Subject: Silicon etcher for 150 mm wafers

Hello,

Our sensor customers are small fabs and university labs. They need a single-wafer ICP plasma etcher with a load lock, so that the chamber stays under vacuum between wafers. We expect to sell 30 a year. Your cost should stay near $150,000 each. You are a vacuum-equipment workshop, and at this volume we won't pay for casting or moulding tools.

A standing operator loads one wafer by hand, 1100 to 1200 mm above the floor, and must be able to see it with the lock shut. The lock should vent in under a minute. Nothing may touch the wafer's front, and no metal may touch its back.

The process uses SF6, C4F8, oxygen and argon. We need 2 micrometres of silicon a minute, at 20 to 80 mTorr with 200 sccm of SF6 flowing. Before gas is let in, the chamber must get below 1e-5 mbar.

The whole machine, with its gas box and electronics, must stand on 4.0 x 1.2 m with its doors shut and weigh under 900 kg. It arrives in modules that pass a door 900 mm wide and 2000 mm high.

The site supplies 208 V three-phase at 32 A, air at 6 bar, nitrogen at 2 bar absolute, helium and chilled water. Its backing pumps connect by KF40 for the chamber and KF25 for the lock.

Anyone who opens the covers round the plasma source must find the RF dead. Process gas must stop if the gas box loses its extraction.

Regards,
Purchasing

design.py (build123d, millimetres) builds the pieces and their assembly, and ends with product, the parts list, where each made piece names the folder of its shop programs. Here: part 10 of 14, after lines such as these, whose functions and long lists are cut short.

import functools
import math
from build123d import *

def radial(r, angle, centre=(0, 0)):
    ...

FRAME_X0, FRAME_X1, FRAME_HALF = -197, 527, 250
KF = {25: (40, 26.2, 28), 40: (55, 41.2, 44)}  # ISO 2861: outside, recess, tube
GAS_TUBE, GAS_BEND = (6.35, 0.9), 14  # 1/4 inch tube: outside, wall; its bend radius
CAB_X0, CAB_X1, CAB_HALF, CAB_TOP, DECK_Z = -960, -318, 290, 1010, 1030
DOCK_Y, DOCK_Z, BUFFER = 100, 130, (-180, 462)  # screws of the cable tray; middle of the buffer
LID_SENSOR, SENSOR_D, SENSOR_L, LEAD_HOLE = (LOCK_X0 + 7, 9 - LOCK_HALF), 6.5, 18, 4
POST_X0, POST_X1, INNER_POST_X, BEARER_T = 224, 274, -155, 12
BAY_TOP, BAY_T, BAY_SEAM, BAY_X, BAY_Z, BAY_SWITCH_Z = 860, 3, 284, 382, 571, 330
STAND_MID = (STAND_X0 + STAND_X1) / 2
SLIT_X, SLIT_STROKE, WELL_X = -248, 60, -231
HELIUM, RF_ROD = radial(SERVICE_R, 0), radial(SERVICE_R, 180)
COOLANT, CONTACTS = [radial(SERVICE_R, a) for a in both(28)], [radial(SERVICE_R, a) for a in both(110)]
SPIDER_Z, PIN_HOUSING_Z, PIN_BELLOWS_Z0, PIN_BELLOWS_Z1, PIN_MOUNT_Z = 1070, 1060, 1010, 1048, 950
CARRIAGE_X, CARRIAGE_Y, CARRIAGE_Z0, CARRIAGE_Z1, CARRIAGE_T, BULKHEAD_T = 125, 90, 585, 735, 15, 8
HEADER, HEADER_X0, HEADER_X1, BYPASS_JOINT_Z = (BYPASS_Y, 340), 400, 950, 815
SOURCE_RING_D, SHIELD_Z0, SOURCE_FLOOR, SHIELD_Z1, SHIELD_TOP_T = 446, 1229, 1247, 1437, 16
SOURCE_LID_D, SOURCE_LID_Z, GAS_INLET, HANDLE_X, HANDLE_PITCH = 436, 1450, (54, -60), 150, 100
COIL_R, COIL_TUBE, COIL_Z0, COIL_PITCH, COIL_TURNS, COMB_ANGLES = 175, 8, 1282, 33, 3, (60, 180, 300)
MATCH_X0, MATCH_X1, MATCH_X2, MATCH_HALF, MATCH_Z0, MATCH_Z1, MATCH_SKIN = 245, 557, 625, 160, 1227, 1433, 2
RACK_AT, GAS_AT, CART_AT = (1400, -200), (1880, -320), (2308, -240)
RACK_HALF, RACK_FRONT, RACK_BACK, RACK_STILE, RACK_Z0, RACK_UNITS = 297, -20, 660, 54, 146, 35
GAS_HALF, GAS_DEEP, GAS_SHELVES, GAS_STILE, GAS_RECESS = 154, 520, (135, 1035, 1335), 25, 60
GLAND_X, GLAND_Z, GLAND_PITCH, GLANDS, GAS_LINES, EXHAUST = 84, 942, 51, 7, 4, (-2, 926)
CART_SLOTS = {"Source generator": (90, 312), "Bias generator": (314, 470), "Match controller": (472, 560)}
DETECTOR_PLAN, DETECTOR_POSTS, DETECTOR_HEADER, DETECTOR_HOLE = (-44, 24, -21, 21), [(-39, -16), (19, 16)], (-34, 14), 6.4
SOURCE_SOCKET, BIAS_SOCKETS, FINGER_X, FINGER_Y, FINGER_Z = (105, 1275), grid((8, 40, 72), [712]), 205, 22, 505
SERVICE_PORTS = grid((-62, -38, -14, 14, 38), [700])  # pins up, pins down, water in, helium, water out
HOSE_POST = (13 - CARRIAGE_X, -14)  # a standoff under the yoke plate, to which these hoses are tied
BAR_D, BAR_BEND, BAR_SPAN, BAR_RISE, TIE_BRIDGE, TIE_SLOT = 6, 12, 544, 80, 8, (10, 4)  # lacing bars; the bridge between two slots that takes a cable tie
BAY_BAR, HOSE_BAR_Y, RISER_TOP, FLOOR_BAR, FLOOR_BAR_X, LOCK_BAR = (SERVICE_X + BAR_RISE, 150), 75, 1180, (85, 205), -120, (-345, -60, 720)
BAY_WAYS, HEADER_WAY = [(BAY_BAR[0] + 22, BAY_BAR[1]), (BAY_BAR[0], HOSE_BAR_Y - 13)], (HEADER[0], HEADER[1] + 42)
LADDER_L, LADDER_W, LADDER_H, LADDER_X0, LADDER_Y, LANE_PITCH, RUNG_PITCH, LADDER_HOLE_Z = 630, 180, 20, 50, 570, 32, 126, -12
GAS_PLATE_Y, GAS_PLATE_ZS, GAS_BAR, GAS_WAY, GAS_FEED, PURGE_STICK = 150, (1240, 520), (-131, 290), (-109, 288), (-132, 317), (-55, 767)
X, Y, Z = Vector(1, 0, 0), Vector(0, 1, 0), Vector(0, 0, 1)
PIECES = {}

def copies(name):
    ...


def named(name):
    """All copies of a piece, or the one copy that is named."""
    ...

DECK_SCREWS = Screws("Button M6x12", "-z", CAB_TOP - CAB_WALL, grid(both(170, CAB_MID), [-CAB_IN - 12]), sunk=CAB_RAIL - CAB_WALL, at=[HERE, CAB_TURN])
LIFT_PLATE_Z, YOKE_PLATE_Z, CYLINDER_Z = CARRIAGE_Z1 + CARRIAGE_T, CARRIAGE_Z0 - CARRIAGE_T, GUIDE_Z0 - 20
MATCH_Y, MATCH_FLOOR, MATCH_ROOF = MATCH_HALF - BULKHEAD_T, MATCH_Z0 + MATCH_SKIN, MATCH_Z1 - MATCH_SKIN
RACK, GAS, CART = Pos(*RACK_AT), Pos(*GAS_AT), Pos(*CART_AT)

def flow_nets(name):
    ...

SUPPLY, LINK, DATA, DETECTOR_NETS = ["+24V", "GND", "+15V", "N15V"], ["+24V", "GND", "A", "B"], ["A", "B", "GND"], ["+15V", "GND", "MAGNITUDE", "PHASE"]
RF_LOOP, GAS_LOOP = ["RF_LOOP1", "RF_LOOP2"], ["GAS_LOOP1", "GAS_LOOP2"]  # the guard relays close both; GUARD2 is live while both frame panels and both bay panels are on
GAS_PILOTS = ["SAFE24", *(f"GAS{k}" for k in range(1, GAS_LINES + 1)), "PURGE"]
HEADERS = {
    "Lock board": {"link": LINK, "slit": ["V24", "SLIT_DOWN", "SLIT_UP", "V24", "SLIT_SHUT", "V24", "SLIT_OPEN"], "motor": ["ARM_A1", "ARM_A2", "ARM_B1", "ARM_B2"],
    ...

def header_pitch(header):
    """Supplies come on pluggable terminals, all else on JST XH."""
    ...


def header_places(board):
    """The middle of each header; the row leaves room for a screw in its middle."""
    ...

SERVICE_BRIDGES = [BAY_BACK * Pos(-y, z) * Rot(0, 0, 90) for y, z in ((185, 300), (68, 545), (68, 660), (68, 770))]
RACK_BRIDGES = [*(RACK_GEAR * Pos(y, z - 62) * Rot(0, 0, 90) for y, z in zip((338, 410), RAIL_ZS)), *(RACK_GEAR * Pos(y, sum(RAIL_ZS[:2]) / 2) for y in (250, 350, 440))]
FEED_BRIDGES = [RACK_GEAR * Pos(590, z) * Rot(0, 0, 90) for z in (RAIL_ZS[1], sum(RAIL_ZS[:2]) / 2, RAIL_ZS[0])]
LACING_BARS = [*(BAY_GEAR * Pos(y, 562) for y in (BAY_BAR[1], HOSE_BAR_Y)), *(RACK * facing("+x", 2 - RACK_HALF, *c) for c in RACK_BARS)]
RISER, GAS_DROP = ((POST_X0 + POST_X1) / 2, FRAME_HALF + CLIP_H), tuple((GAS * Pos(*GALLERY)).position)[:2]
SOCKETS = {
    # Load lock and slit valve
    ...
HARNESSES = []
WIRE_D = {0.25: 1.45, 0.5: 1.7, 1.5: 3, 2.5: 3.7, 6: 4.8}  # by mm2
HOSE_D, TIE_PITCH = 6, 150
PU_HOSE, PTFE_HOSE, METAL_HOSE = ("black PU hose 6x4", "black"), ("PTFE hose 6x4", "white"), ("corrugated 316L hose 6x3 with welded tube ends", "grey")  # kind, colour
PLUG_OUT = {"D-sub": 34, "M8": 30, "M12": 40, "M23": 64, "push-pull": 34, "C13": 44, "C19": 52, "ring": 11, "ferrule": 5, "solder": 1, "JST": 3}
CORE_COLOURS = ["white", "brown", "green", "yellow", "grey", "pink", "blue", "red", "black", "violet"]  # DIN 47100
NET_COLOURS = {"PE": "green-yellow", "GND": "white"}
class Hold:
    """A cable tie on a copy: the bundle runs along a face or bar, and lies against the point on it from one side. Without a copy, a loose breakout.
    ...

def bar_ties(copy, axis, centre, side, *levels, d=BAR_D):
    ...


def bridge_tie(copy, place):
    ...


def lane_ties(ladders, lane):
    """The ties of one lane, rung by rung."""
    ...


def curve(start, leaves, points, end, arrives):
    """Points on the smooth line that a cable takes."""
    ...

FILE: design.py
class Harness:
    """A tree of runs, and the wires, cables or hoses that lie in it. Each run is cut to the length of its curve."""

    def __init__(self, name, after="RF plug-4", socket="wires"):
        self.name, self.after, self.socket = name, after, socket
        self.ends, self.exits, self.free, self.runs, self.strands, self.wires, self.cables = {}, {}, {}, [], [], [], []
        HARNESSES.append(self)

    def end(self, key, **words):
        copy, _, socket = key.partition(":")
        name, _, number = copy.rpartition("-")
        label = key.replace(":", " ")
        if label in self.ends:
            return label
        move, words = PIECES[name].moves[int(number) - 1], {"keyed": "marker sleeve", **words}
        if name in SOCKETS:
            unit = SOCKETS[name][socket or self.socket]
            mouth = Plane(move * unit.mouth)
            self.ends[label] = {"on": copy, "by": unit.by, "at": mouth.origin, "out": mouth.z_dir, "row": mouth.x_dir, **unit.words, **words}
            self.exits[label] = (mouth.origin + mouth.z_dir * PLUG_OUT.get(unit.by.split()[0], 0), self.ends[label].get("exit", mouth.z_dir))
            nets = ROW_NETS.get(copy)
        else:
            headers, at = (HEADERS[name], header_places(name)[socket]) if socket else ({"": DETECTOR_NETS}, DETECTOR_HEADER)
            self.ends[label] = {"board": copy, "ref": f"J{list(headers).index(socket) + 1}", "out": Plane(move).z_dir, **words}
            self.exits[label] = ((move * Pos(*at, 5 * header_pitch(socket))).position, Plane(move).z_dir)
            nets = headers[socket]
        self.free[label] = dict(enumerate(nets or [None] * 25, 1))
        return label

    def open_end(self, label, at, out):
        self.ends[label], self.exits[label], self.free[label] = {"by": "open", "at": at, "out": out}, (Vector(at), out), dict.fromkeys(range(1, 26))

    def pin(self, label, net):
        """The first free pin that can take the net."""
        pin = next(pin for pin, own in self.free[label].items() if own in (net, None))
        del self.free[label][pin]
        return str(pin)

    def wire(self, nets, mm2, amps, *keys, colour="blue"):
        """A wire for each net, from end to end in turn."""
        labels = [self.end(key) for key in keys]
        for net in nets:
            pins = [f"{label}.{self.pin(label, net)}" for label in labels]
            self.wires += [[net, a, b, f"{mm2} mm2 {NET_COLOURS.get(net, colour)}", amps * (net != "PE")] for a, b in zip(pins, pins[1:])]
            self.strands += [(a, b, WIRE_D[mm2]) for a, b in zip(labels, labels[1:])]

    def ready(self, a, b, kind, d, **words):
        self.cables.append({"kind": kind, "d": d, "from": self.end(a), "to": self.end(b), **words})
        self.strands.append((self.end(a), self.end(b), d))

    def cable(self, a, b, nets, kind, d, amps=0.1):
        cores = [[net, self.pin(self.end(a), net), self.pin(self.end(b), net), *(("green-yellow", 0) if net == "PE" else (colour, amps))] for net, colour in zip(nets, CORE_COLOURS)]
        self.ready(a, b, f"{len(nets)}x{kind} cable", d, cores=cores)

    def hose(self, a, b, kind=PU_HOSE):
        self.ready(a, b, kind[0], HOSE_D, colour=kind[1])

    def run(self, *via):
        """Ends and holds in turn, and between them the points where the run is led. Along a bar it is tied at every pitch."""
        stations = [k for k, item in enumerate(via) if isinstance(item, (str, Hold))]
        via = [self.end(item) if isinstance(item, str) else item for item in via]
        for i, k in zip(stations, stations[1:]):
            a, *points, b = via[i:k + 1]
            if not points and a not in self.ends and b not in self.ends and (a.copy, a.along) == (b.copy, b.along):
                start, spans = a.point, math.ceil((b.point - a.point).length / TIE_PITCH)
                for n in range(1, spans):
                    self.runs.append((a, [], a := Hold(a.copy, start + (b.point - start) * n / spans, a.along, a.side)))
            self.runs.append((a, points, b))

    def passed(self, a, b, came=None):
        """The ends and holds on the way from a to b."""
        onward = [there for p, *_, q in self.runs for here, there in ((p, q), (q, p)) if here == a and there != came]
        return [a] if a == b else next(([a, *rest] for there in onward if (rest := self.passed(there, b, a))), [])

    @functools.cached_property
    def ways(self):
        return [(set(self.passed(a, b)), d) for a, b, d in self.strands]

    def bundle(self, *stations):
        return [d for passed, d in self.ways if passed.issuperset(stations)]

    def place(self, hold):
        bundle = self.bundle(hold)
        return hold.point + hold.side * (math.hypot(*bundle) * (1.2 if len(bundle) > 1 else 1) / 2 + 0.3)

    def line(self, a, points, b):
        start, end = (self.exits[s][0] if s in self.exits else self.place(s) for s in (a, b))
        nears = (Vector([*points, end][0]) - start, Vector([start, *points][-1]) - end)
        leaves, back = (self.exits[s][1] if s in self.exits else s.along * math.copysign(1, s.along.dot(near)) for s, near in zip((a, b), nears))
        return curve(start, leaves, points, end, -back)

    def listed(self):
        holds = {hold: f"t{k}" for k, hold in enumerate(dict.fromkeys(s for a, *_, b in self.runs for s in (a, b) if s not in self.ends), 1)}
        runs = []
        for a, points, b in self.runs:
            line = self.line(a, points, b)
            length = math.ceil(round(sum((q - p).length for p, q in zip(line, line[1:])), 2))
            runs.append({"via": [holds.get(a, a), length, *points, holds.get(b, b)], **({"cover": "ties"} if length > TIE_PITCH and len(self.bundle(a, b)) > 2 else {})})
        return {"name": self.name, "after": self.after, "ends": self.ends, "runs": runs, "wires": self.wires, "cables": self.cables,
                "holds": {label: {**hold.fixing, "at": self.place(hold), "along": hold.along} for hold, label in holds.items()}}


def lone_hose(name, *via, kind=PU_HOSE, **words):
    harness = Harness(name, socket="hose", **words)
    harness.run(*via)
    harness.hose(via[0], via[-1], kind)


def lone_cable(name, nets, kind, d, *via, **words):
    harness = Harness(name, **words)
    harness.run(*via)
    harness.cable(via[0], via[-1], nets, kind, d)


def pair(name):
    return [f"{name}_1", f"{name}_2"]


def phases(name):
    return [*pair(name), f"{name}_3"]


OUTLETS = {  # circuit: what it feeds, amps
    "SOURCE": ("Source generator-1:mains", 10), "BIAS": ("Bias generator-1:mains", 3.5), "TUNING": ("Match controller-1:mains", 0.3), "TURBO": ("Pump controller-1:mains", 4),
    "PRESSURE": ("Pressure controller-1:mains", 0.4), "COMPUTER": ("Computer-1:mains", 1.5), "HEAT": ("Terminal row-1:top", 5),
}
PROBE, TUNER_NETS = phases("PROBE"), ["M1", "M2", "5V", "0V", "A", "B"]
ROW_NETS = {  # the ways of each terminal row; like ways are bridged. P24 is the supply ahead of the contactor.
    "Terminal row-1": [*["PE"] * 5, *sorted(pair("HEAT") * 4), *PROBE],
    "Terminal row-2": [*["P24"] * 4, *["+24V"] * 4, *["GND"] * 6, *["+15V"] * 2, *["N15V"] * 2, *["PE"] * 4],
    "Terminal row-3": [*(net for name in OUTLETS for net in (*pair(name), "PE")), *PROBE],
}
SIGNAL_LANE, MAINS_LANE, RF_LANE = (lane_ties((1, 2, 3, 4), lane) for lane in (1, 2, 3))
SIGNAL_SPUR, MAINS_SPUR, RF_SPUR = lane_ties([6], 1), lane_ties([5], 0), lane_ties([5], 1)
SIGNAL_BAR, MAINS_BAR, PANEL_BAR = (tuple((place * Pos(0, 0, BAR_RISE)).position)[:2] for place in LACING_BARS[2:])
GAS_BAR_AT, GAS_WAY_AT, GAS_FEED_AT = (tuple((GAS * Pos(*c)).position)[:2] for c in (GAS_BAR, GAS_WAY, GAS_FEED))
RACK_GAP, TRAY_Z, TOP_LINE_WAY = (RACK_AT[1] + RACK_BACK, RACK_Z0 + 32), DOCK_Z + 65, Vector(*radial(1, 45))
TOP_LINE_TIE = Vector(*RISER, SOURCE_LID_Z + 17) - TOP_LINE_WAY * 150


def wire_load_lock():
    h = Harness("Load lock")
    t = bar_ties("Lock bar-1", "x", LOCK_BAR[1:], -Y, -820, -690, -570, -390)
    for header in ("slit", "motor", "valves", "sensors"):
        h.run(f"Lock board-1:{header}", (-856, -58, 703), t[-820])
    h.run(*t.values())
    h.run(t[-820], (-770, -60, 755), "Arm motor-1")
    h.run(t[-820], (-780, -62, 770), (-760, -10, 880), "Home sensor-1")
    h.run(t[-690], (-610, -62, 770), h.end("Vent valve-1", exit=-Z))
    h.run(t[-570], (-495, -60, 770), h.end("Rough gauge-3", exit=-Z))
    h.run(t[-570], (-515, -45, 752), (-492, 70, 775), "Lock pump valve-1")
    h.run(t[-390], (-340, -76, 735), (CAB_X1, -60, 735), (-280, -55, 712), "Slit pilot valve-1")
    h.run(t[-390], (-345, -60, 740), (CAB_X1, -35, 735), (-262, 30, 750), (SLIT_X - 6, 46, 830), "Reed switch-1")
    h.run(t[-390], (-345, -60, 740), (CAB_X1, -40, 730), (-255, 25, 745), (SLIT_X + 4, 44, 795), "Reed switch-2")
    h.cable("Lock board-1:motor", "Arm motor-1", HEADERS["Lock board"]["motor"], "0.34 screened", 5.6, 2)
    for unit, net in (("Home sensor-1", "HOME"), ("Rough gauge-3", "PIRANI")):
        h.cable("Lock board-1:sensors", unit, ["V24", "GND", net], 0.14, 2.9)
    for unit, *nets in (("Lock pump valve-1", "PUMP"), ("Vent valve-1", "VENT", "FAST_VENT")):
        h.cable("Lock board-1:valves", unit, ["V24", *nets], 0.25, 4.2, 0.2)
    h.cable("Lock board-1:slit", "Slit pilot valve-1", ["V24", "SLIT_DOWN", "SLIT_UP"], 0.25, 4.4, 0.2)
    for unit, net in (("Reed switch-1", "SLIT_SHUT"), ("Reed switch-2", "SLIT_OPEN")):
        h.cable("Lock board-1:slit", unit, ["V24", net], 0.14, 2.8)
    h = Harness("Lid sensor")
    plug = h.end("Lock board-1:lid", fitted_in_place=True)  # the lead is first threaded down the lock's wall
    deck = Hold("Deck-1", (LID_SENSOR[0], -170, CAB_TOP), Y, -Z, stuck=True)
    h.run(plug, *bar_ties("Lock bar-1", "x", LOCK_BAR[1:], -Z, -832).values(), (-785, -100, 735), (-830, -128, 970), deck)
    h.run(deck, (LID_SENSOR[0], LID_SENSOR[1] + 14, CAB_TOP - 14), (*LID_SENSOR, CAB_TOP + 2), (*LID_SENSOR, DECK_Z + 10), "Lid sensor-1")
    h.cable(plug, "Lid sensor-1", HEADERS["Lock board"]["lid"], 0.14, 2.9)


def wire_controls():
    """From the rack's units to the bay, and on to the lock; to the gas box; to the generators."""
    h = Harness("Controls")
    rack = bar_ties("Lacing bar-3", "z", SIGNAL_BAR, X, 930, 790, 660, 500)
    bay = bar_ties("Lacing bar-1", "z", BAY_BAR, X, 800, 500, 430, 325)
    riser = bar_ties("Riser bar-1", "z", BAY_BAR, X, 950, 1060, 1165)
    top = bar_ties("Gas top line-1", "z", RISER, Y, 1300, 1430, d=GAS_TUBE[0])
    floor = bar_ties("Floor bar-1", "x", FLOOR_BAR, Z, 215, 60, -80)
    leg, lock = bar_ties("Lock bar-1", "z", LOCK_BAR[:2], -X, 300, 635), bar_ties("Lock bar-1", "x", LOCK_BAR[1:], -Z, -445, -760)
    gas = bar_ties("Gas box bar-1", "z", GAS_BAR_AT, Y, 240, 380, 940, 1130)
    post = bar_ties("Stand post-2", "z", (STAND_MID + 16, FRAME_HALF), Y, 620, 290, d=0)
    shelf, cart = Hold(None, (1340, 215, 1000), X), Hold(None, (2268, 320, 130), Z)
    # Rack
    h.run(*rack.values())
    h.run("Terminal row-2:bottom", rack[930])
    for socket in ("remote", "valve", "gauge"):
        h.run(f"Pressure controller-1:{socket}", shelf)
    h.run(shelf, rack[930])
    for end, z in (("Pump controller-1:remote", 790), ("Computer-1:pumps", 790), ("Computer-1:bay", 500), ("Computer-1:gas", 500), ("Computer-1:generators", 500)):
        h.run(end, rack[z])
    h.run("Pump controller-1:pump", (1275, 305, 805), rack[660])
    # Turbopump
    h.run(rack[500], (1210, 300, 260), (1220, *RACK_GAP), (1150, 535, 95), *SIGNAL_LANE[7:2:-1], SIGNAL_SPUR[4], SIGNAL_SPUR[3], (362, 155, 150), bay[325])
    h.run(SIGNAL_LANE[7], (860, 480, 60), (785, 330, 110), post[290], post[620], (880, 275, 810), (985, 160, 975), "Turbopump-1")
    h.ready("Pump controller-1:pump", "Turbopump-1", "turbopump cable", 11, amps=6)
    # Service bay
    h.run(*bay.values())
    for header, z in (("service", 800), ("vacuum", 800), ("source", 800), ("purge", 800), ("chuck", 500), ("switches", 500), ("guards", 500), ("data", 430), ("link", 430), ("supply", 430)):
        h.run(f"Bay board-1:{header}", bay[z])
    h.run(bay[500], (372, 172, 462), "Chuck supply-1")
    h.run(bay[325], (405, 120, 385), "Throttle motor-1")
    h.run(bay[325], (385, 105, 355), (400, 10, 350), "Home sensor-2")
    h.run(bay[800], (385, 112, 838), (392, -60, 810), (385, -195, 790), "Bay plug-1")
    h.cable("Terminal row-2:bottom", "Bay board-1:supply", SUPPLY, 1.5, 7.7, 4)
    h.cable("Computer-1:bay", "Bay board-1:data", [*DATA, *RF_LOOP], "0.25 screened twisted-pair", 5.7)
    h.cable("Bay board-1:service", "Bay plug-1", DATA, "0.25 screened", 5)
    h.cable("Bay board-1:chuck", "Chuck supply-1", HEADERS["Bay board"]["chuck"], 0.25, 4.7, 0.3)
    h.cable("Pressure controller-1:valve", "Throttle motor-1", [*pair("THROTTLE_A"), *pair("THROTTLE_B")], "0.34 screened", 5.6, 2)
    h.cable("Pressure controller-1:valve", "Home sensor-2", phases("THROTTLE_HOME"), 0.14, 2.9)
    for unit, loop, d in (("Pump", [], 5), ("Pressure", pair("PRESSURE_LOOP"), 5.7)):
        h.cable("Computer-1:pumps", f"{unit} controller-1:remote", [*phases(f"{unit.upper()}_DATA"), *loop], "0.25 screened", d)
    # Over the bay
    h.run(bay[800], (*BAY_WAYS[0], BAY_TOP), *riser.values(), (325, 205, 1208), *top.values(), (246, 262, 1470), (222, 236, 1484), Hold("Gas top line-1", TOP_LINE_TIE + Z * GAS_TUBE[0] / 2, TOP_LINE_WAY, Z), (20, 70, 1478), "Endpoint unit-1")
    h.run(riser[1060], (382, 80, 1135), (380, -100, 1135), "Process gauge-1")
    h.run(riser[1060], (350, 125, 1125), "Penning gauge-1")
    h.run(riser[1060], (400, 70, 1155), h.end("Purge controller-1", fitted_in_place=True))
    h.run(riser[1060], (430, 150, 1130), (630, 110, 1140), "Purge valve-1")
    h.cable("Pressure controller-1:gauge", "Process gauge-1", [*phases("GAUGE_SUPPLY"), *pair("GAUGE")], "0.25 screened", 5.7, 0.3)
    for unit, net in (("Penning gauge-1", "PENNING"), ("Endpoint unit-1", "ENDPOINT")):
        h.cable("Bay board-1:source", unit, ["V24", "GND", net], "0.14 screened", 4)
    h.cable("Bay board-1:purge", "Purge valve-1", ["V24", "PURGE"], 0.25, 4.2)
    h.cable("Bay board-1:purge", "Purge controller-1", flow_nets("PURGE"), "0.25 screened", 5.7, 0.2)
    h.run(riser[1060], (290, 190, 1150), (205, 250, 1150), "Rough gauge-1")
    h.run(riser[1060], (290, 185, 1125), (205, 250, 1112), "Vent valve-2")
    h.run(riser[1165], (322, 186, 1225), h.end("Match socket-4:out", exit=-Z))
    h.run(riser[1165], (350, 176, 1215), "Coil flow switch-1")
    h.run(post[290], (790, 280, 370), (780, 170, 455), "Rough gauge-2")
    h.cable("Bay board-1:vacuum", "Rough gauge-1", HEADERS["Bay board"]["vacuum"][:5], "0.14 screened", 4.8)
    h.cable("Bay board-1:vacuum", "Rough gauge-2", ["V24", "GND", "BACKING"], "0.14 screened", 4)
    h.cable("Bay board-1:vacuum", "Vent valve-2", ["V24", "VENT"], 0.25, 4.2, 0.2)
    # Under the chamber
    h.run(bay[325], (335, 122, 235), floor[215])
    h.run(*floor.values())
    h.run("Chuck supply-1:out", (310, 140, 280), (280, 105, 228), floor[215])
    finger = Hold("Cable bracket-1", (FINGER_X, FINGER_Y, FINGER_Z), Z, X)
    h.run(floor[215], (140, 110, 250), (140, 130, 330), (205, 40, 420), finger)
    h.run(finger, (225, 20, 620), (215, 32, 690), "Match socket-3:out")
    h.run(finger, (215, 58, 590), (205, 72, 670), "Chuck socket-1:out")
    h.run(floor[215], (175, 20, 240), (135, -110, 235), "Flow switch-1")
    h.run(floor[215], (185, 30, 265), (222, -150, 385), "Cover switch-1")
    h.run(floor[215], (185, 120, 265), (210, 180, 370), "Cover switch-2")
    h.run(floor[215], (232, 20, 262), (252, -90, 300), (286, -165, 322), "Cover switch-5")
    h.run(bay[325], (345, 185, 290), "Cover switch-6")
    h.run(floor[60], (10, 82, 280), (8, 72, 390), "Reed switch-3")
    h.run(floor[60], (0, 76, 280), "Reed switch-4")
    h.cable("Chuck supply-1:out", "Chuck socket-1:out", pair("CHUCK"), "0.25 3 kV silicone", 5, 0.01)
    for unit, net in (("Reed switch-3", "LIFT_UP"), ("Reed switch-4", "LIFT_DOWN")):
        h.cable("Bay board-1:switches", unit, ["V24", net], 0.14, 2.8)
    h.cable("Bay board-1:switches", "Match socket-3:out", ["V24", "PINS_UP", "V24", "PINS_DOWN"], "0.14 flex", 4)
    guards = "Bay board-1:guards"
    for net, a, b in (("V24", guards, "Cover switch-1"), ("PANEL1", "Cover switch-1", "Cover switch-5"), ("GUARD1", "Cover switch-5", guards),
                      ("GUARD1", guards, "Cover switch-2"), ("PANEL2", "Cover switch-2", "Cover switch-6"), ("GUARD2", "Cover switch-6", guards)):
        h.wire([net], 0.25, 0.4, a, b)
    for unit, nets in (("Flow switch-1", ["GUARD2", "GUARD3"]),
                       ("Coil flow switch-1", ["GUARD3", "GUARD4"]), ("Match socket-4:out", ["GUARD4", "GUARD5"])):
        h.cable("Bay board-1:guards", unit, nets, 0.25, 4.2)
    # Through the dock to the lock
    h.run(floor[-80], (INNER_POST_X, 56, TRAY_Z + 14), (CAB_X1, 25, TRAY_Z), (-365, -25, 235), *leg.values(), *lock.values())
    h.run(lock[-760], "Lock board-1:link")
    h.run(lock[-760], (-860, -120, 680), (-905, -168, 690), "Earth stud-2")
    h.cable("Bay board-1:link", "Lock board-1:link", LINK, "0.75 screened twisted-pair", 7, 2.5)
    # Gas box and generators
    h.run(rack[500], (1235, 290, 270), (1270, *RACK_GAP), (1350, 532, 95), *SIGNAL_LANE[11:17], (2245, 470, 55), cart)
    h.run(SIGNAL_LANE[11], (1660, 480, 55), (1785, 200, 40), (1755, 40, 65), (*GAS_FEED_AT, GAS_SHELVES[0]), gas[240], gas[380], gas[940], (*GAS_FEED_AT, GAS_SHELVES[1]), gas[1130])
    h.run(gas[380], (1772, -50, 430), (1770, -135, 440), "Earth stud-3")
    h.run(gas[1130], (1778, -45, 1188), "Gas board-1:data")
    h.run(gas[1130], (1770, -45, 1188), "Gas board-1:supply")
    h.run(SIGNAL_LANE[16], (2200, 480, 50), (2208, 260, 40), "Earth stud-5")
    h.run(SIGNAL_LANE[11], (1550, 503, 50), "Earth stud-6")
    h.run(cart, "Source generator-1:remote")
    h.run(cart, (2268, 300, 330), "Bias generator-1:remote")
    h.run(cart, (2268, 290, 410), "Match controller-1:remote")
    h.cable("Terminal row-2:bottom", "Gas board-1:supply", SUPPLY, 1.5, 7.7, 1)
    h.cable("Computer-1:gas", "Gas board-1:data", DATA, "0.25 screened", 5)
    h.cable("Bay board-1:data", "Gas board-1:data", GAS_LOOP, 0.25, 4.2, 0.2)
    for unit in CART_SLOTS:
        name = unit.split()[0].upper()
        h.cable("Computer-1:generators", f"{unit}-1:remote", [*phases(f"{name}_DATA"), *pair(f"{name}_LOOP")], "0.25 screened twisted-pair", 5.7)
    for k in (2, 3, 5, 6):
        h.wire(["PE"], 2.5, 0, "Terminal row-2:bottom", f"Earth stud-{k}")
    lone_cable("Bay pilots", HEADERS["Bay board"]["pilots"], 0.14, 5.6, "Bay board-1:pilots", (328, 150, 690), (362, 105, 705), (376, 55, 715), "Pilot island-1")
    lone_cable("Helium control", flow_nets("HELIUM"), "0.25 screened", 5.7, "Bay board-1:helium", (331, 150, 640), (315, 75, 590), "Helium controller-1")


def wire_mains():
    """The fab's feed, and the cables from the outlet terminals."""
    h = Harness("Mains")
    rack = bar_ties("Lacing bar-4", "z", MAINS_BAR, X, 930, 720, 480)
    feed = [bridge_tie("Rack gear plate-1", place) for place in FEED_BRIDGES]
    low, *rise, out = (bridge_tie("Service plate-1", place) for place in SERVICE_BRIDGES)
    cart = Hold(None, (2168, 330, 130), Z)
    h.open_end("fab", (LADDER_X0 + 4 * LADDER_L, LADDER_Y, LADDER_H + 7), -X)
    h.run("fab", *MAINS_LANE[:11:-1], (1450, 560, 110), (1330, *RACK_GAP), (1225, 375, 300), rack[480])
    h.run("Terminal row-3:bottom", *rack.values())
    h.run(rack[930], (1170, 390, 1200), *feed, (1142, 338, 1662), "Isolator-1:top")
    h.run(rack[930], (1290, 350, 870), (1540, 220, 975), "Pressure controller-1:mains")
    h.run(rack[930], (1290, 355, 850), (1440, 300, 872), "Pump controller-1:mains")
    h.run(rack[720], (1290, 350, 620), (1440, 270, 600), "Computer-1:mains")
    h.run(MAINS_LANE[15], (2140, 490, 70), cart, "Source generator-1:mains")
    h.run(cart, (2168, 310, 330), "Bias generator-1:mains")
    h.run(cart, (2168, 300, 410), "Match controller-1:mains")
    h.run(rack[480], (1190, 375, 280), (1180, *RACK_GAP), (1130, 555, 110), (1060, 570, 38), *MAINS_LANE[7:1:-1], MAINS_SPUR[4], MAINS_SPUR[3], (204, 180, 120), low, (250, 194, 405), "Terminal row-1:top")
    h.run("Terminal row-1:top", "Earth stud-1")
    h.run("Terminal row-1:bottom", *rise, out)
    h.run(rise[1], (255, -45, 725), (350, -75, 745), (440, -170, 770), "Bay socket-1")
    h.run(out, (235, 10, 828), (205, -160, 840), (200, -200, 890), (199, -208, 930), (160, -233, 964), "Wall heater-1")
    h.run(out, (232, 105, 828), (205, 170, 845), (200, 204, 890), (199, 212, 930), (160, 236, 955), (20, 238, 936), (-85, 238, 915), (-112, 237, 942), "Wall heater-2")
    h.run(out, (228, 100, 820), (200, 155, 835), (200, 192, 900), (199, 200, 950), (160, 236, 995), (60, 241, 1000), (-90, 243, 1000), "Wall probe-1")
    h.cable("fab", "Isolator-1:top", [*phases("FAB"), "PE"], 6, 13.4, 16)
    for name, (unit, amps) in OUTLETS.items():
        h.cable("Terminal row-3:bottom", unit, [*pair(name), "PE"], *((2.5, 8.6) if amps > 5 else (1.5, 7.1)), amps)
    h.cable("Terminal row-3:bottom", "Terminal row-1:top", PROBE, "0.25 screened", 5)
    h.cable("Terminal row-1:bottom", "Wall probe-1", PROBE, "0.14 PTFE", 2.6)
    for unit, amps in (("Wall heater-1", 2), ("Wall heater-2", 2), ("Bay socket-1", 1)):
        h.cable("Terminal row-1:bottom", unit, [*pair("HEAT"), "PE"], "0.75 silicone", 6, amps)
    h.wire(["PE"], 2.5, 0, "Terminal row-1:top", "Earth stud-1")


def wire_switchgear():
    """Isolator, main breakers, contactor, branch breakers, outlets. The power supply is fed ahead of the contactor."""
    h = Harness("Switchgear")
    top, low, *middle = (bridge_tie("Rack gear plate-1", place) for place in RACK_BRIDGES)
    hub = Hold(None, (1235, -95, 1520), X)
    h.run("Contactor-1:top", (1147, 168, 1642), (1144, 138, 1560), top, middle[0])
    h.run("Heater relay-1:top", (1147, 120, 1635), (1144, 138, 1560), top)
    h.run("Isolator-1:bottom", *middle[::-1], (1155, -65, 1490), hub)
    h.run("Contactor-1:bottom", middle[1])
    h.run("Heater relay-1:bottom", middle[1])
    h.run("Power supply-1:top", middle[0])
    h.run("Terminal row-3:top", low, (1147, 210, 1340), middle[1])
    h.run("Terminal row-3:top", (1160, 320, 1190), (1145, 372, 1165), "Earth stud-4")
    h.run("Terminal row-3:top", (1200, 200, 1230), "Heater controller-1:probe")
    h.run(hub, (1285, -100, 1600), (1289, -138, 1700), "Breaker bank-2:line")
    h.run(hub, (1355, -145, 1515), "Breaker bank-2:load")
    h.run(hub, (1285, -145, 1525), "Breaker bank-1:line")
    h.run(hub, (1305, -100, 1440), (1365, -145, 1335), "Breaker bank-1:load")
    h.wire(phases("ISOLATED"), 6, 16, "Isolator-1:bottom", "Breaker bank-2:line", colour="black")
    h.wire(phases("FUSED"), 6, 16, "Breaker bank-2:load", "Contactor-1:top", colour="black")
    h.wire(phases("SWITCHED"), 6, 16, "Contactor-1:bottom", "Breaker bank-1:line", colour="black")
    h.wire(pair("SUPPLY"), 1.5, 1.6, "Breaker bank-2:load", "Power supply-1:top", colour="black")
    for name, (_, amps) in list(OUTLETS.items())[:-1]:
        h.wire(pair(name), 2.5 if amps > 5 else 1.5, amps, "Breaker bank-1:load", "Terminal row-3:top", colour="black")
    h.wire(pair("RELAY"), 1.5, 5, "Breaker bank-1:load", "Heater relay-1:top", colour="black")
    h.wire(pair("HEAT"), 1.5, 5, "Heater relay-1:bottom", "Terminal row-3:top", colour="black")
    for unit, mm2 in (("Isolator-1:bottom", 6), ("Earth stud-4", 6), ("Power supply-1:top", 1.5)):
        h.wire(["PE"], mm2, 0, "Terminal row-3:top", unit)
    h.cable("Terminal row-3:top", "Heater controller-1:probe", PROBE, "0.25 screened", 5)


def wire_panels():
    """Stop button, key and off button lie in series with the contactor's coil; the on button starts it, and it holds itself."""
    h = Harness("Rack panels")
    t = bar_ties("Lacing bar-5", "z", PANEL_BAR, X, 1100, 1195, 1310, 1390, 1500, 1585)
    row, supply, contactor, computer = "Terminal row-2:top", "Power supply-1:front", "Contactor-1:front", "Computer-1:panel"
    on, off, reset = named("Lamp button")
    h.run(*t.values())
    h.run(row, (1185, 70, 1185), (1196, 0, 1160), t[1195])
    h.run(supply, (1255, 115, 1275), (1190, 120, 1215), row)
    h.run(contactor, (1265, 130, 1570), (1225, -5, 1560), t[1500])
    h.run("Heater relay-1:front", (1248, 60, 1562), (1215, -15, 1545), t[1500])
    h.run(computer, (1215, 205, 760), (1215, 175, 940), (1200, 20, 1010), t[1100])
    for unit, z in ((on, 1585), (off, 1585), ("Rocker-1", 1500), (reset, 1390), ("Rocker-2", 1390), ("Rocker-3", 1310), ("Rocker-4", 1195)):
        h.run(t[z], unit)
    h.run(t[1195], (1212, -55, 1250), "Heater controller-1")
    h.run(t[1195], (1270, -35, 1255), "Leak monitor-1")
    h.run(t[1195], (1270, -25, 1245), (1430, -60, 1258), "Hour meter-1")
    h.run(t[1195], (1260, -45, 1155), (1430, -85, 1152), "Stop button-1")
    h.run(t[1195], (1260, -50, 1135), (1430, -95, 1085), "Key switch-1")
    h.wire(["P24", "GND", "+15V", "N15V"], 1.5, 5, supply, row)
    h.wire(["P24", "+24V"], 1.5, 5, row, contactor)
    for net, *ends in (("P24", row, "Stop button-1"), ("STOP", "Stop button-1", "Key switch-1"), ("KEY", "Key switch-1", off), ("HOLD", off, on, contactor), ("COIL", on, contactor),
                       ("GND", row, contactor), ("P24", row, off), ("+24V", row, on), ("GND", row, reset, off, on), ("ALARM", computer, reset),
                       ("+24V", row, "Rocker-4"), ("HEATING", "Rocker-4", "Heater controller-1"), ("GND", row, "Heater controller-1"), ("+24V", row, "Leak monitor-1"), ("GND", row, "Leak monitor-1")):
        h.wire([net], 0.5, 0.3, *ends)
    h.wire(pair("FIRE"), 0.5, 0.1, "Heater controller-1", "Heater relay-1:front")
    for name, unit in (("RESET", reset), ("PUMPS_ON", "Rocker-1"), ("SOURCE_ON", "Rocker-2"), ("BIAS_ON", "Rocker-3"), ("LEAK", "Leak monitor-1"), ("HOURS", "Hour meter-1")):
        h.wire(pair(name), 0.5, 0.1, computer, unit)


def wire_matches():
    """RF, tuner motors and detectors, from the cart to both matches; and the wires inside these."""
    h = Harness("Matches")
    post = bar_ties("Stand post-2", "z", (STAND_MID - 12, FRAME_HALF), Y, 260, 460, 660, d=0)
    cart, hood, finger = Hold(None, (2440, 370, 110), Z), Hold(None, (740, 235, 1090), Z), Hold("Cable bracket-1", (FINGER_X, -FINGER_Y, FINGER_Z), Z, X)
    h.run("RF plug-3", cart)
    h.run("RF plug-4", (2450, 340, 310), cart)
    h.run("Match controller-1:source", (2380, 310, 430), cart)
    h.run("Match controller-1:bias", (2415, 320, 430), cart)
    h.run(cart, (2410, 490, 55), *RF_LANE[17:1:-1], *RF_SPUR[:0:-1])
    h.run(RF_LANE[7], (850, 550, 85), (760, 360, 110), *post.values(), (745, 272, 830), hood)
    for end in ("RF plug-1", "Match socket-1:out", "Tuner motor-1", "Tuner motor-2"):
        h.run(hood, end)
    h.run(RF_SPUR[1], (180, -90, 80), (185, -160, 230), (205, -60, 400), finger)
    h.run(finger, (225, -55, 590), (222, -58, 660), "RF plug-2")
    h.run(finger, (218, -5, 620), (219, 5, 680), "Match socket-2:out")
    h.run(finger, h.end("Tuner motor-3", exit=-Z))
    h.run(finger, (222, 10, 570), h.end("Tuner motor-4", exit=-Z))
    h.ready("RF plug-3", "RF plug-1", "RG-393 coax", 10, amps=4.5)
    h.ready("RF plug-4", "RF plug-2", "RG-400 coax", 5, amps=2.5)
    for k, side in enumerate(("source", "source", "bias", "bias"), 1):
        h.cable(f"Match controller-1:{side}", f"Tuner motor-{k}", [f"TUNER{k}_{net}" for net in TUNER_NETS], "0.25 screened flex", 6, 0.3)
    h.cable("Match controller-1:source", "Match socket-1:out", [*DETECTOR_NETS, *pair("FAN")], "0.14 screened", 5.5, 0.2)
    h.cable("Match controller-1:bias", "Match socket-2:out", DETECTOR_NETS, "0.14 screened flex", 4.5)

    h = Harness("Source match", "@match")
    for unit, nets, *points in (("Detector board-1", DETECTOR_NETS, (500, 25, 1250), (500, 80, 1260)), ("Match fan-1", pair("FAN"), (420, 105, 1240))):
        h.run(unit, *points, "Match socket-1:in")
        h.wire(nets, 0.25, 0.2, unit, "Match socket-1:in", colour="PTFE blue")
    h = Harness("Source guards", "@match")  # in series, along the earthed walls and clear of the coil
    socket, floor = "Match socket-4:in", Hold("Match floor-1", (268, 80, MATCH_FLOOR), Y, Z, stuck=True)
    base = [Hold("Source base-1", (*radial(214, angle), SOURCE_FLOOR), Vector(*radial(1, angle + 90)), Z, stuck=True) for angle in (135, 100, 78, 45)]
    h.run(socket, (290, 122, 1266), (272, 104, 1244), floor)
    h.run("Shield switch-1", (228, -104, 1264), (262, -78, 1258), Hold("Match floor-1", (268, -20, MATCH_FLOOR), Y, Z, stuck=True), floor)
    h.run("Shield switch-2", (-196, 100, 1258), *base[:3], (*radial(222, COMB_ANGLES[0]), SOURCE_FLOOR + 3), base[3], (205, 88, 1256), (250, 52, 1260), (268, 58, 1242), floor)
    h.run("Shield switch-3", (222, 88, 1266), (252, 48, 1266), (270, 56, 1244), floor)
    h.run("Source thermostat-1", (232, 98, 1380), (258, 104, 1330), (270, 112, 1255), floor)
    h.run("Cover switch-3", (535, -10, 1335), (500, 100, 1315), Hold("Match rear-1", (430, MATCH_Y, 1262), X, -Y, stuck=True), (310, 125, 1240), floor)
    chain = [socket, "Cover switch-3", *named("Shield switch"), "Source thermostat-1", socket]
    for net, a, b in zip(["GUARD4", *(f"SOURCE{k}" for k in range(1, 5)), "GUARD5"], chain, chain[1:]):
        h.wire([net], 0.25, 0.1, a, b, colour="PTFE blue")

    h = Harness("Bias match", "Bias feed-1")
    h.run("Detector board-2", (72, -60, 712), (72, -20, 720), "Match socket-2:in")
    h.wire(DETECTOR_NETS, 0.25, 0.1, "Detector board-2", "Match socket-2:in", colour="PTFE blue")


def wire_stem():
    """Up the electrode's stem, clear of the bias rod."""
    h = Harness("Pin switches", "Bias feed-1")
    for unit, net, y in (("Reed switch-5", "PINS_UP", 36), ("Reed switch-6", "PINS_DOWN", 31)):
        h.run(unit, (2, y, PIN_MOUNT_Z - 67), (8, y + 2, 770), (55, 40, 714), "Match socket-3:in")
        h.cable(unit, "Match socket-3:in", ["V24", net], 0.14, 2.8)
    h = Harness("Pin cylinder bond", "Bias feed-1")
    h.run("Pin cylinder-1", (-10, 22, 770), (-40, 52, 724), (-90, 64, 724), "Earth stud-7")
    h.wire(["PE"], 1.5, 0, "Pin cylinder-1", "Earth stud-7")

    h = Harness("Chuck poles", "Bias feed-1")
    h.run("Chuck contact-1", (5, -44, 940), (12, 0, 790), (22, 25, 728), (60, 60, 716), "Chuck socket-1:in")
    h.run("Chuck contact-2", (-14, 42, 900), (-10, 42, 740), (25, 62, 716), "Chuck socket-1:in")
    for net, contact in zip(pair("CHUCK"), named("Chuck contact")):
        h.wire([net], 0.5, 0.01, contact, "Chuck socket-1:in", colour="3 kV silicone red")
    for elbow, (name, *via) in zip(named("Service elbow"), (("Pins up", (-50, -55, 704), (-8, -30, 770), "Small air elbow-2"), ("Pins down", (-55, -35, 708), (-26, -26, 770), (-22, -21, PIN_MOUNT_Z - 72), "Small air elbow-1"),
                                      ("Chuck water in", (-20, -16, 703), (36, -22, 770), (*COOLANT[0], 860), "Chuck fitting-1"), ("Chuck helium", (-20, 13, 703), (40, 0, 770), (*HELIUM, 860), "Helium break-1"),
                                      ("Chuck water out", (-30, 32, 703), (32, 21, 770), (*COOLANT[1], 860), "Chuck fitting-2"))):
        lone_hose(name, f"{elbow}:in", *via, kind=METAL_HOSE if name == "Chuck helium" else PU_HOSE, after="Bias feed-1")


def lay_hoses():
    """Air, nitrogen and helium from the unions on the bay's top; water from the tubes on the front."""
    lone_hose("Air in", "Air union-1", (335, -160, 700), (310, -70, 535), "Hose tee-1:in")
    lone_hose("Nitrogen in", "Air union-2", (348, -150, 720), (320, -80, 590), "Hose tee-2:in")
    lone_hose("Helium in", "Air union-3", (370, -150, 680), (325, -40, 480), "Helium controller-1:in")
    lone_hose("Pilot air", "Hose tee-1:up", "Pilot island-1:in")
    h = Harness("Upper hoses", socket="hose")
    bay = bar_ties("Lacing bar-2", "z", (BAY_BAR[0], HOSE_BAR_Y), -Y, 780, 550, 420, 320)
    riser, top = bar_ties("Riser bar-1", "z", BAY_BAR, -X, 1000, 1110), bar_ties("Gas top line-1", "z", RISER, X, 1270, 1410, d=GAS_TUBE[0])
    h.run("Hose tee-2:up", (320, -15, 680), (365, 30, 735), bay[780])
    h.run("Pilot island-1:a3", bay[780], (BAY_WAYS[1][0], BAY_WAYS[1][1] - 6, BAY_TOP), (352, 15, 893), (358, -95, 893), (378, -145, 905), (358, -179, 929), "Small air elbow-3")
    h.run("Pilot island-1:a5", (352, 46, 722), bay[780], (*BAY_WAYS[1], BAY_TOP), *riser.values(), (310, 205, 1185), *top.values(), (225, 222, 1500), (75, 70, 1500), "Gas inlet valve-1")
    h.run(riser[1000], (300, 180, 1085), (205, 232, 1095), "Vent valve-2:in")
    for a, b in (("Hose tee-2:up", "Vent valve-2:in"), ("Pilot island-1:a3", "Small air elbow-3"), ("Pilot island-1:a5", "Gas inlet valve-1")):
        h.hose(a, b)

    lone_hose("Purge nitrogen", "Vent valve-2:on", (200, 228, 1112), (290, 160, 1112), *bar_ties("Riser bar-1", "z", BAY_BAR, -Y, 1150).values(), (370, 95, 1200), (430, -10, 1180), "Purge controller-1")

    h = Harness("Lower hoses", socket="hose")
    floor = bar_ties("Floor bar-1", "x", FLOOR_BAR, -Y, 190, 10, -60)
    leg, lock = bar_ties("Lock bar-1", "z", LOCK_BAR[:2], Y, 330, 620), bar_ties("Lock bar-1", "x", LOCK_BAR[1:], Y, -460, -600, -740)
    h.run(bay[550], bay[420], bay[320], (325, 62, 230), *floor.values(), (INNER_POST_X, 45, TRAY_Z - 5), (CAB_X1 + 20, -15, TRAY_Z - 5), *leg.values(), *lock.values())
    for port in ("a1", "b1", "a2", "b2", "a4"):
        end = h.end(f"Pilot island-1:{port}")
        h.run(end, h.exits[end][0] + (44, 8, -32), bay[550])
    h.run("Hose tee-1:down", (320, 12, 470), bay[420])
    h.run("Hose tee-2:down", (325, -5, 495), bay[420])
    h.run("Helium controller-1:out", (290, 52, 250), floor[190])
    wall, header = Hold(None, (FRAME_X1 - 50, *HEADER_WAY), X), Hold("Foreline header-1", (680, HEADER[0], HEADER[1] + KF[40][2] / 2), X, Z)
    h.run(bay[420], (385, 10, 365), (420, -95, 383), wall, (FRAME_X1, *HEADER_WAY), header, (830, -70, 395), (885, 90, 395), (896, 140, 368), "Foreline valve-1")
    h.run("Helium controller-1:dump", (310, -30, 412), (385, -100, 396), wall)
    h.run(header, (752, -102, 360), "Foreline elbow-1")
    h.hose("Helium controller-1:dump", "Foreline elbow-1", METAL_HOSE)
    h.run(floor[190], (115, 40, 260), (85, 15, 370), "Large air elbow-1")
    h.run(floor[190], (105, 35, 210), "Large air elbow-2")
    h.run("Water reducer-1", (75, 20, 180), floor[10])
    h.run("Flow switch-1", (100, 30, 180), floor[10])
    drop = Hold("Floor bar-1", (FLOOR_BAR_X + BAR_D / 2, FLOOR_BAR[0], 155), Z, X)
    post, = bar_ties("Standoff-5", "z", HOSE_POST, -X, YOKE_PLATE_Z - 55, d=9).values()
    h.run(floor[-60], drop, (-114, 5, 70), (-120, -75, 160), post)  # the loop takes up the electrode's stroke
    for elbow, (y, _) in zip(named("Service elbow"), SERVICE_PORTS):
        h.run(post, (-CARRIAGE_X - 11, (y + HOSE_POST[1]) / 2, CARRIAGE_Z0 + 10), f"{elbow}:out")
    h.run(lock[-740], (-860, 0, 790), "Hose tee-3:in")
    h.run(lock[-740], (-840, 40, 735), (-885, 75, 735), "Hose tee-3:up")
    h.run(lock[-740], (-870, -42, 735), "Hose tee-3:down")
    h.run(lock[-600], (-500, 60, 760), "Lock pump valve-1")
    h.run(lock[-460], (-545, -35, 780), (-575, -30, 950), "Vent valve-1:in")
    h.run(lock[-460], (CAB_X1, -30, 715), "Slit pilot valve-1:in")
    for a, b in (("a1", "Large air elbow-2"), ("b1", "Large air elbow-1"), ("a2", "Service elbow-1:out"), ("b2", "Service elbow-2:out"), ("a4", "Foreline valve-1")):
        h.hose(f"Pilot island-1:{a}", b)
    for a, b in (("1:down", "Hose tee-3:in"), ("2:down", "Vent valve-1:in"), ("3:up", "Lock pump valve-1"), ("3:down", "Slit pilot valve-1:in")):
        h.hose(f"Hose tee-{a}", b)
    for end, elbow, kind in zip(("Water reducer-1", "Helium controller-1:out", "Flow switch-1"), named("Service elbow")[2:], (PU_HOSE, METAL_HOSE, PU_HOSE)):
        h.hose(end, f"{elbow}:out", kind)
    lone_hose("Slit opening", "Slit pilot valve-1:a", (SLIT_X + 13, -55, 800), "Air elbow-1", after="Slit pilot valve-1")
    lone_hose("Slit shutting", "Slit pilot valve-1:b", "Air elbow-2", after="Slit pilot valve-1")

def lay_cooling():
    """From the chiller's supply through pump and coil, and back. The water in the hoses to the coil insulates it."""
    lone_hose("Pump water", "Service elbow-7:in", "Turbopump-1:in")
    h = Harness("Source water", socket="hose")
    wall = Hold("Match rear-1", (520, MATCH_HALF, 1250), Vector(1, 0, -1).normalized(), Y, stuck=True)
    h.run("Turbopump-1:out", (690, 175, 1040), wall)
    h.run("Service elbow-8:in", (740, 190, 1075), wall)
    h.run(wall, "Service elbow-6:out")
    h.run(wall, "Coil flow switch-1:out")
    h.hose("Turbopump-1:out", "Service elbow-6:out")
    h.hose("Coil flow switch-1:out", "Service elbow-8:in")
    lone_hose("Coil water in", "Service elbow-6:in", (372, 40, 1325), (315, -50, 1318), (245, -72, 1290), "Coil elbow-1", kind=PTFE_HOSE, after="@match")
    lone_hose("Coil water out", "Coil elbow-2", (270, 78, 1372), "Coil flow switch-1:in", kind=PTFE_HOSE, after="@match")


def wire_gas_box():
    h = Harness("Gas box")
    t = bar_ties("Gas box bar-1", "z", GAS_BAR_AT, X, 260, 590, 760, 925, 1012)
    over = Hold("Gas box bar-1", (GAS_BAR_AT[0] + BAR_D / 2, GAS_BAR_AT[1], 1110), Z, X)
    h.run("Cover switch-4", (1775, 30, 160), *t.values(), (*GAS_WAY_AT, GAS_SHELVES[1]), over)
    h.run("Pilot island-2", t[590])
    h.run("Exhaust switch-1", (1778, -95, 680), t[760])
    h.run(over, "Gas board-1:pilots")
    h.cable("Gas board-1:pilots", "Pilot island-2", GAS_PILOTS, 0.25, 5.5, 0.2)
    h.cable("Gas board-1:pilots", "Cover switch-4", ["GAS_LOOP2", "COVER"], 0.25, 4.2, 0.2)
    h.cable("Gas board-1:pilots", "Exhaust switch-1", ["COVER", "SAFE24"], 0.25, 4.2, 0.2)
    for k in range(1, GAS_LINES + 1):
        plug = h.end(f"Flow controller-{k}")
        h.run(plug, h.exits[plug][0] + 36 * h.exits[plug][1] + (0, 10, 12), t[1012 if k < 3 else 925])
        h.run(over, f"Gas board-1:flow {k}")
        h.cable(f"Gas board-1:flow {k}", f"Flow controller-{k}", flow_nets(f"GAS{k}"), "0.25 screened", 5.7, 0.2)

    h = Harness("Gas panel")  # the bus and its supply, on each socket of the front
    sockets = [f"{kind} socket-{k}" for kind, numbers in (("Signal", (8, 7, 6, 3, 4)), ("Round", [5]), ("Signal", (5, 2, 1)), ("Round", (1, 2, 3, 4))) for k in numbers]
    h.run("Gas board-1:panel", (1925, -125, 1175), (1935, -180, 1140), *sockets)
    h.wire(HEADERS["Gas board"]["panel"], 0.25, 0.5, "Gas board-1:panel", *sockets)

    h = Harness("Gas valve hoses", socket="hose")
    bunch = Hold(None, (1840, 24, 680), Z)
    for k in range(1, GAS_LINES + 1):
        h.run(f"Pilot island-2:a{k}", bunch, (1840, 24, GLAND_Z - GLAND_PITCH * (k - 1) - 42), f"Gas valve-{k}")
        h.hose(f"Pilot island-2:a{k}", f"Gas valve-{k}")
    lone_hose("Purge valve hose", "Pilot island-2:a5", (1845, -85, 570), "Gas valve-5")
    lone_hose("Gas box air", "Inlet tube-6", (1880, -130, 355), (1995, -145, 470), "Pilot island-2:in")


if __name__ == "__main__":
    assembly = Compound(children=[
        *copies("Button screw M6x12"),  # Button screw M6x12
        *copies("Button screw M5x10"),  # Button screw M5x10
        *copies("Cap screw M5x20"),  # Cap screw M5x20
        *copies("Cap screw M6x25"),  # Cap screw M6x25
        *copies("Button screw M3x6"),  # Button screw M3x6
        *copies("Cabinet post"),  # Cabinet post
        *copies("Cabinet sill"),  # Cabinet sill
        *copies("Cabinet cross rail"),  # Cabinet cross rail
        *copies("Castor bearer"),  # Castor bearer
        *copies("Deck"),  # Deck
        *copies("Cabinet end panel"),  # Cabinet end panel
        *copies("Dock buffer"),  # Dock buffer
        *copies("Cabinet door"),  # Cabinet door
        *copies("Door stile"),  # Door stile
        *copies("Gear plate"),  # Gear plate
        *copies("Dowel pin"),  # Dowel pin
        *copies("Door washer"),  # Door washer
        *copies("Door latch"),  # Door latch
        *copies("Door knob"),  # Door knob
        *copies("Door pawl"),  # Door pawl
        *copies("Cap screw M10x35"),  # Cap screw M10x35
        *copies("Button screw M4x8"),  # Button screw M4x8
        *copies("Vented sunk screw M4x12"),  # Vented sunk screw M4x12
        *copies("Vented sunk screw M3x8"),  # Vented sunk screw M3x8
        *copies("Vented cap screw M4x12"),  # Vented cap screw M4x12
        *copies("Seal 602x4"),  # Seal 602x4
        *copies("Seal 354x3"),  # Seal 354x3
        *copies("Seal 187x3"),  # Seal 187x3
        *copies("Seal 301x4"),  # Seal 301x4
        *copies("Seal 28x3"),  # Seal 28x3
        *copies("Lock body"),  # Lock body
        *copies("Lid sensor"),  # Lid sensor
        *copies("Port blank"),  # Port blank
        *copies("Floor pillar"),  # Floor pillar
        *copies("False floor"),  # False floor
        *copies("Lock lid"),  # Lock lid
        *copies("Lid pane"),  # Lid pane
        *copies("Pane frame"),  # Pane frame
        *copies("Hinge block"),  # Hinge block
        *copies("Hinge block mirrored"),  # Hinge block mirrored
        *copies("Hinge lug"),  # Hinge lug
        *copies("Hinge bush"),  # Hinge bush
        *copies("Shoulder screw"),  # Shoulder screw
        *copies("Strut bracket"),  # Strut bracket
        *copies("Strut bracket mirrored"),  # Strut bracket mirrored
        *copies("Strut barrel"),  # Strut barrel
        *copies("Strut rod"),  # Strut rod
        *copies("Catch block"),  # Catch block
        *copies("Catch roller"),  # Catch roller
        *copies("Catch leaf"),  # Catch leaf
        *copies("Cap screw M3x12"),  # Cap screw M3x12
        *copies("Cap screw M4x16"),  # Cap screw M4x16
        *copies("Feedthrough"),  # Feedthrough
        *copies("Feedthrough shaft"),  # Feedthrough shaft
        *copies("Motor lantern"),  # Motor lantern
        *copies("Arm flag"),  # Arm flag
        *copies("Home sensor"),  # Home sensor
        *copies("Arm coupling"),  # Arm coupling
        *copies("Arm motor"),  # Arm motor
        *copies("Arm motor shaft"),  # Arm motor shaft
        *copies("Shoulder column"),  # Shoulder column
        *copies("Upper arm"),  # Upper arm
        *copies("Forearm"),  # Forearm
        *copies("Wrist retainer"),  # Wrist retainer
        *copies("Elbow post"),  # Elbow post
        *copies("Elbow drum"),  # Elbow drum
        *copies("Elbow bearing outer"),  # Elbow bearing outer
        *copies("Elbow bearing inner"),  # Elbow bearing inner
        *copies("Wrist bearing outer"),  # Wrist bearing outer
        *copies("Wrist bearing inner"),  # Wrist bearing inner
        *copies("Wrist drum"),  # Wrist drum
        *copies("Drive band"),  # Drive band
        *copies("Belt idler"),  # Belt idler
        *copies("Blade"),  # Blade
        *copies("Fork holder"),  # Fork holder
        *copies("Fork tine"),  # Fork tine
        *copies("Base rail"),  # Base rail
        *copies("Stand rail"),  # Stand rail
        *copies("Cross rail"),  # Cross rail
        *copies("Rail cap"),  # Rail cap
        *copies("Main post"),  # Main post
        *copies("Post cap"),  # Post cap
        *copies("Stand post"),  # Stand post
        *copies("Inner post"),  # Inner post
        *copies("Top rail"),  # Top rail
        *copies("Chamber bearer"),  # Chamber bearer
        *copies("Gusset"),  # Gusset
        *copies("Panel tab"),  # Panel tab
        *copies("Foot pad"),  # Foot pad
        *copies("Castor"),  # Castor
        *copies("Levelling foot"),  # Levelling foot
        *copies("Anchor foot"),  # Anchor foot
        *copies("Stand top"),  # Stand top
        *copies("Cradle cheek"),  # Cradle cheek
        *copies("Cradle end"),  # Cradle end
        *copies("Cradle saddle"),  # Cradle saddle
        *copies("Tie plate"),  # Tie plate
        *copies("Cable tray"),  # Cable tray
        *copies("Front panel"),  # Front panel
        *copies("Rear panel"),  # Rear panel
        *copies("Frame end panel"),  # Frame end panel
        *copies("Bay wall"),  # Bay wall
        *copies("Bay top"),  # Bay top
        *copies("Bay panel"),  # Bay panel
        *copies("Bay skirt"),  # Bay skirt
        *copies("Air union"),  # Air union
        *copies("Bay plug"),  # Bay plug
        *copies("Bay socket"),  # Bay socket
        *copies("Water bracket"),  # Water bracket
        *copies("Water union"),  # Water union
        *copies("Water tube"),  # Water tube
        *copies("Tube guide"),  # Tube guide
        *copies("Seal 44x3"),  # Seal 44x3
        *copies("Seal 362x5"),  # Seal 362x5
        *copies("Chamber"),  # Chamber
        *copies("Liner"),  # Liner
        *copies("Viewport ring"),  # Viewport ring
        *copies("Window"),  # Window
        *copies("Port stub"),  # Port stub
        *copies("Wall heater"),  # Wall heater
        *copies("Wall probe"),  # Wall probe
        *copies("Long standoff"),  # Long standoff
        *copies("Heater cover"),  # Heater cover
        *copies("Heater cover mirrored"),  # Heater cover mirrored
        *copies("Reed switch"),  # Reed switch
        *copies("Small air elbow"),  # Small air elbow
        *copies("Air elbow"),  # Air elbow
        *copies("Large air elbow"),  # Large air elbow
        *copies("Seal 169x3"),  # Seal 169x3
        *copies("Slit valve body"),  # Slit valve body
        *copies("Slit carrier"),  # Slit carrier
        *copies("Slit gate"),  # Slit gate
        *copies("Gate pin"),  # Gate pin
        *copies("Gate spring"),  # Gate spring
        *copies("Gate guide"),  # Gate guide
        *copies("Slit rod"),  # Slit rod
        *copies("Rod collar"),  # Rod collar
        *copies("Valve bellows"),  # Valve bellows
        *copies("Slit bellows flange"),  # Slit bellows flange
        *copies("Slit yoke"),  # Slit yoke
        *copies("Yoke cover"),  # Yoke cover
        *copies("Slit cylinder"),  # Slit cylinder
        *copies("Slit piston"),  # Slit piston
        *copies("Slit pilot valve"),  # Slit pilot valve
        *copies("Seal 190x4"),  # Seal 190x4
        *copies("Seal 130x3"),  # Seal 130x3
        *copies("Seal 11.5x2"),  # Seal 11.5x2
        *copies("Seal 54x2"),  # Seal 54x2
        *copies("Wafer"),  # Wafer
        *copies("Puck"),  # Puck
        *copies("Chuck pole"),  # Chuck pole
        *copies("Puck face"),  # Puck face
        *copies("Chuck foil"),  # Chuck foil
        *copies("Clamp ring"),  # Clamp ring
        *copies("Skirt"),  # Skirt
        *copies("Cooling plate"),  # Cooling plate
        *copies("Cooling base"),  # Cooling base
        *copies("Insulator"),  # Insulator
        *copies("Dish"),  # Dish
        *copies("Stem"),  # Stem
        *copies("Stem flange"),  # Stem flange
        *copies("Electrode bellows"),  # Electrode bellows
        *copies("Floor flange"),  # Floor flange
        *copies("Chuck contact"),  # Chuck contact
        *copies("Chuck fitting"),  # Chuck fitting
        *copies("Helium break"),  # Helium break
        *copies("Bias rod"),  # Bias rod
        *copies("Pin housing"),  # Pin housing
        *copies("Pin bush"),  # Pin bush
        *copies("Pin spider"),  # Pin spider
        *copies("Lift pin"),  # Lift pin
        *copies("Pin rod"),  # Pin rod
        *copies("Pin bellows"),  # Pin bellows
        *copies("Pin cylinder mount"),  # Pin cylinder mount
        *copies("Pin coupler"),  # Pin coupler
        *copies("Pin cylinder"),  # Pin cylinder
        *copies("Pin piston"),  # Pin piston
        *copies("Lift plate"),  # Lift plate
        *copies("Yoke plate"),  # Yoke plate
        *copies("Bias bulkhead"),  # Bias bulkhead
        *copies("Service bulkhead"),  # Service bulkhead
        *copies("Bias cover"),  # Bias cover
        *copies("Ball bush"),  # Ball bush
        *copies("Guide shaft"),  # Guide shaft
        *copies("Stop sleeve"),  # Stop sleeve
        *copies("Cylinder plate"),  # Cylinder plate
        *copies("Lift cylinder"),  # Lift cylinder
        *copies("Lift piston"),  # Lift piston
        *copies("Ring KF25"),  # Ring KF25
        *copies("Ring KF40"),  # Ring KF40
        *copies("Clamp KF25"),  # Clamp KF25
        *copies("Clamp jaw KF25"),  # Clamp jaw KF25
        *copies("Clamp KF40"),  # Clamp KF40
        *copies("Clamp jaw KF40"),  # Clamp jaw KF40
        *copies("Lock pump valve"),  # Lock pump valve
        *copies("Foreline valve"),  # Foreline valve
        *copies("Foreline elbow"),  # Foreline elbow
        *copies("Process gauge"),  # Process gauge
        *copies("Penning gauge"),  # Penning gauge
        *copies("Rough gauge"),  # Rough gauge
        *copies("Vent valve"),  # Vent valve
        *copies("Relief valve"),  # Relief valve
        *copies("Seal 75x3"),  # Seal 75x3
        *copies("Ring ISO160"),  # Ring ISO160
        *copies("Ring ISO200"),  # Ring ISO200
        *copies("Wall claw"),  # Wall claw
        *copies("Claw bolt"),  # Claw bolt
        *copies("Claw nut"),  # Claw nut
        *copies("Flange ISO160"),  # Flange ISO160
        *copies("Flange ISO200"),  # Flange ISO200
        *copies("Tee tube"),  # Tee tube
        *copies("Cone"),  # Cone
        *copies("Bypass body"),  # Bypass body
        *copies("Bypass neck"),  # Bypass neck
        *copies("Bypass cylinder"),  # Bypass cylinder
        *copies("Bypass bonnet"),  # Bypass bonnet
        *copies("Bypass piston"),  # Bypass piston
        *copies("Bypass spring"),  # Bypass spring
        *copies("Bypass poppet"),  # Bypass poppet
        *copies("Seal 158x3"),  # Seal 158x3
        *copies("Seal 131x2"),  # Seal 131x2
        *copies("Valve half"),  # Valve half
        *copies("Neck flange"),  # Neck flange
        *copies("Throttle gate"),  # Throttle gate
        *copies("Gate carrier"),  # Gate carrier
        *copies("Gate rod"),  # Gate rod
        *copies("Throttle bellows"),  # Throttle bellows
        *copies("Bonnet"),  # Bonnet
        *copies("Rod bush"),  # Rod bush
        *copies("Throttle guide"),  # Throttle guide
        *copies("Crosshead"),  # Crosshead
        *copies("Throttle motor plate"),  # Throttle motor plate
        *copies("Throttle motor"),  # Throttle motor
        *copies("Lead screw"),  # Lead screw
        *copies("Lead nut"),  # Lead nut
        *copies("Turbopump"),  # Turbopump
        *copies("Turbo rotor"),  # Turbo rotor
        *copies("Pump anchor"),  # Pump anchor
        *copies("Flange KF25"),  # Flange KF25
        *copies("Flange KF40"),  # Flange KF40
        *copies("Bypass pipe"),  # Bypass pipe
        *copies("Lock foreline"),  # Lock foreline
        *copies("Pipe clamp half"),  # Pipe clamp half
        *copies("Foreline drop"),  # Foreline drop
        *copies("Foreline bellows"),  # Foreline bellows
        *copies("Foreline header"),  # Foreline header
        *copies("Header bracket"),  # Header bracket
        *copies("Header branch"),  # Header branch
        *copies("Header reducer"),  # Header reducer
        *copies("Purge valve"),  # Purge valve
        *copies("Button screw M5x25"),  # Button screw M5x25
        *copies("Seal 310x5"),  # Seal 310x5
        *copies("Source base"),  # Source base
        *copies("Source cylinder"),  # Source cylinder
        *copies("Source coil"),  # Source coil
        *copies("Coil elbow"),  # Coil elbow
        *copies("Coil comb"),  # Coil comb
        *copies("Shield post"),  # Shield post
        *copies("Shield switch"),  # Shield switch
        *copies("Source thermostat"),  # Source thermostat
        *copies("Shield top"),  # Shield top
        *copies("Shield nose"),  # Shield nose
        *copies("Shield side"),  # Shield side
        *copies("Shield side mirrored"),  # Shield side mirrored
        *copies("Source lid"),  # Source lid
        *copies("Sprung lid screw"),  # Sprung lid screw
        *copies("Shower plate"),  # Shower plate
        *copies("Gas inlet valve"),  # Gas inlet valve
        *copies("Endpoint unit"),  # Endpoint unit
        *copies("Match frame"),  # Match frame
        *copies("Match bulkhead"),  # Match bulkhead
        *copies("Match side"),  # Match side
        *copies("Match rear"),  # Match rear
        *copies("Match floor"),  # Match floor
        *copies("Match lid"),  # Match lid
        *copies("Motor hood"),  # Motor hood
        *copies("Standoff"),  # Standoff
        *copies("Capacitor mount"),  # Capacitor mount
        *copies("Insulating mount"),  # Insulating mount
        *copies("Capacitor"),  # Capacitor
        *copies("Capacitor shaft"),  # Capacitor shaft
        *copies("Tune capacitor"),  # Tune capacitor
        *copies("Tune capacitor shaft"),  # Tune capacitor shaft
        *copies("Tuner coupling"),  # Tuner coupling
        *copies("Tuner motor"),  # Tuner motor
        *copies("Tuner motor shaft"),  # Tuner motor shaft
        *copies("RF jack"),  # RF jack
        *copies("Coil strap"),  # Coil strap
        *copies("Bias coil"),  # Bias coil
        *copies("Bias link"),  # Bias link
        *copies("Bias strap"),  # Bias strap
        *copies("Purge hanger"),  # Purge hanger
        *copies("Purge controller"),  # Purge controller
        *copies("Purge tube"),  # Purge tube
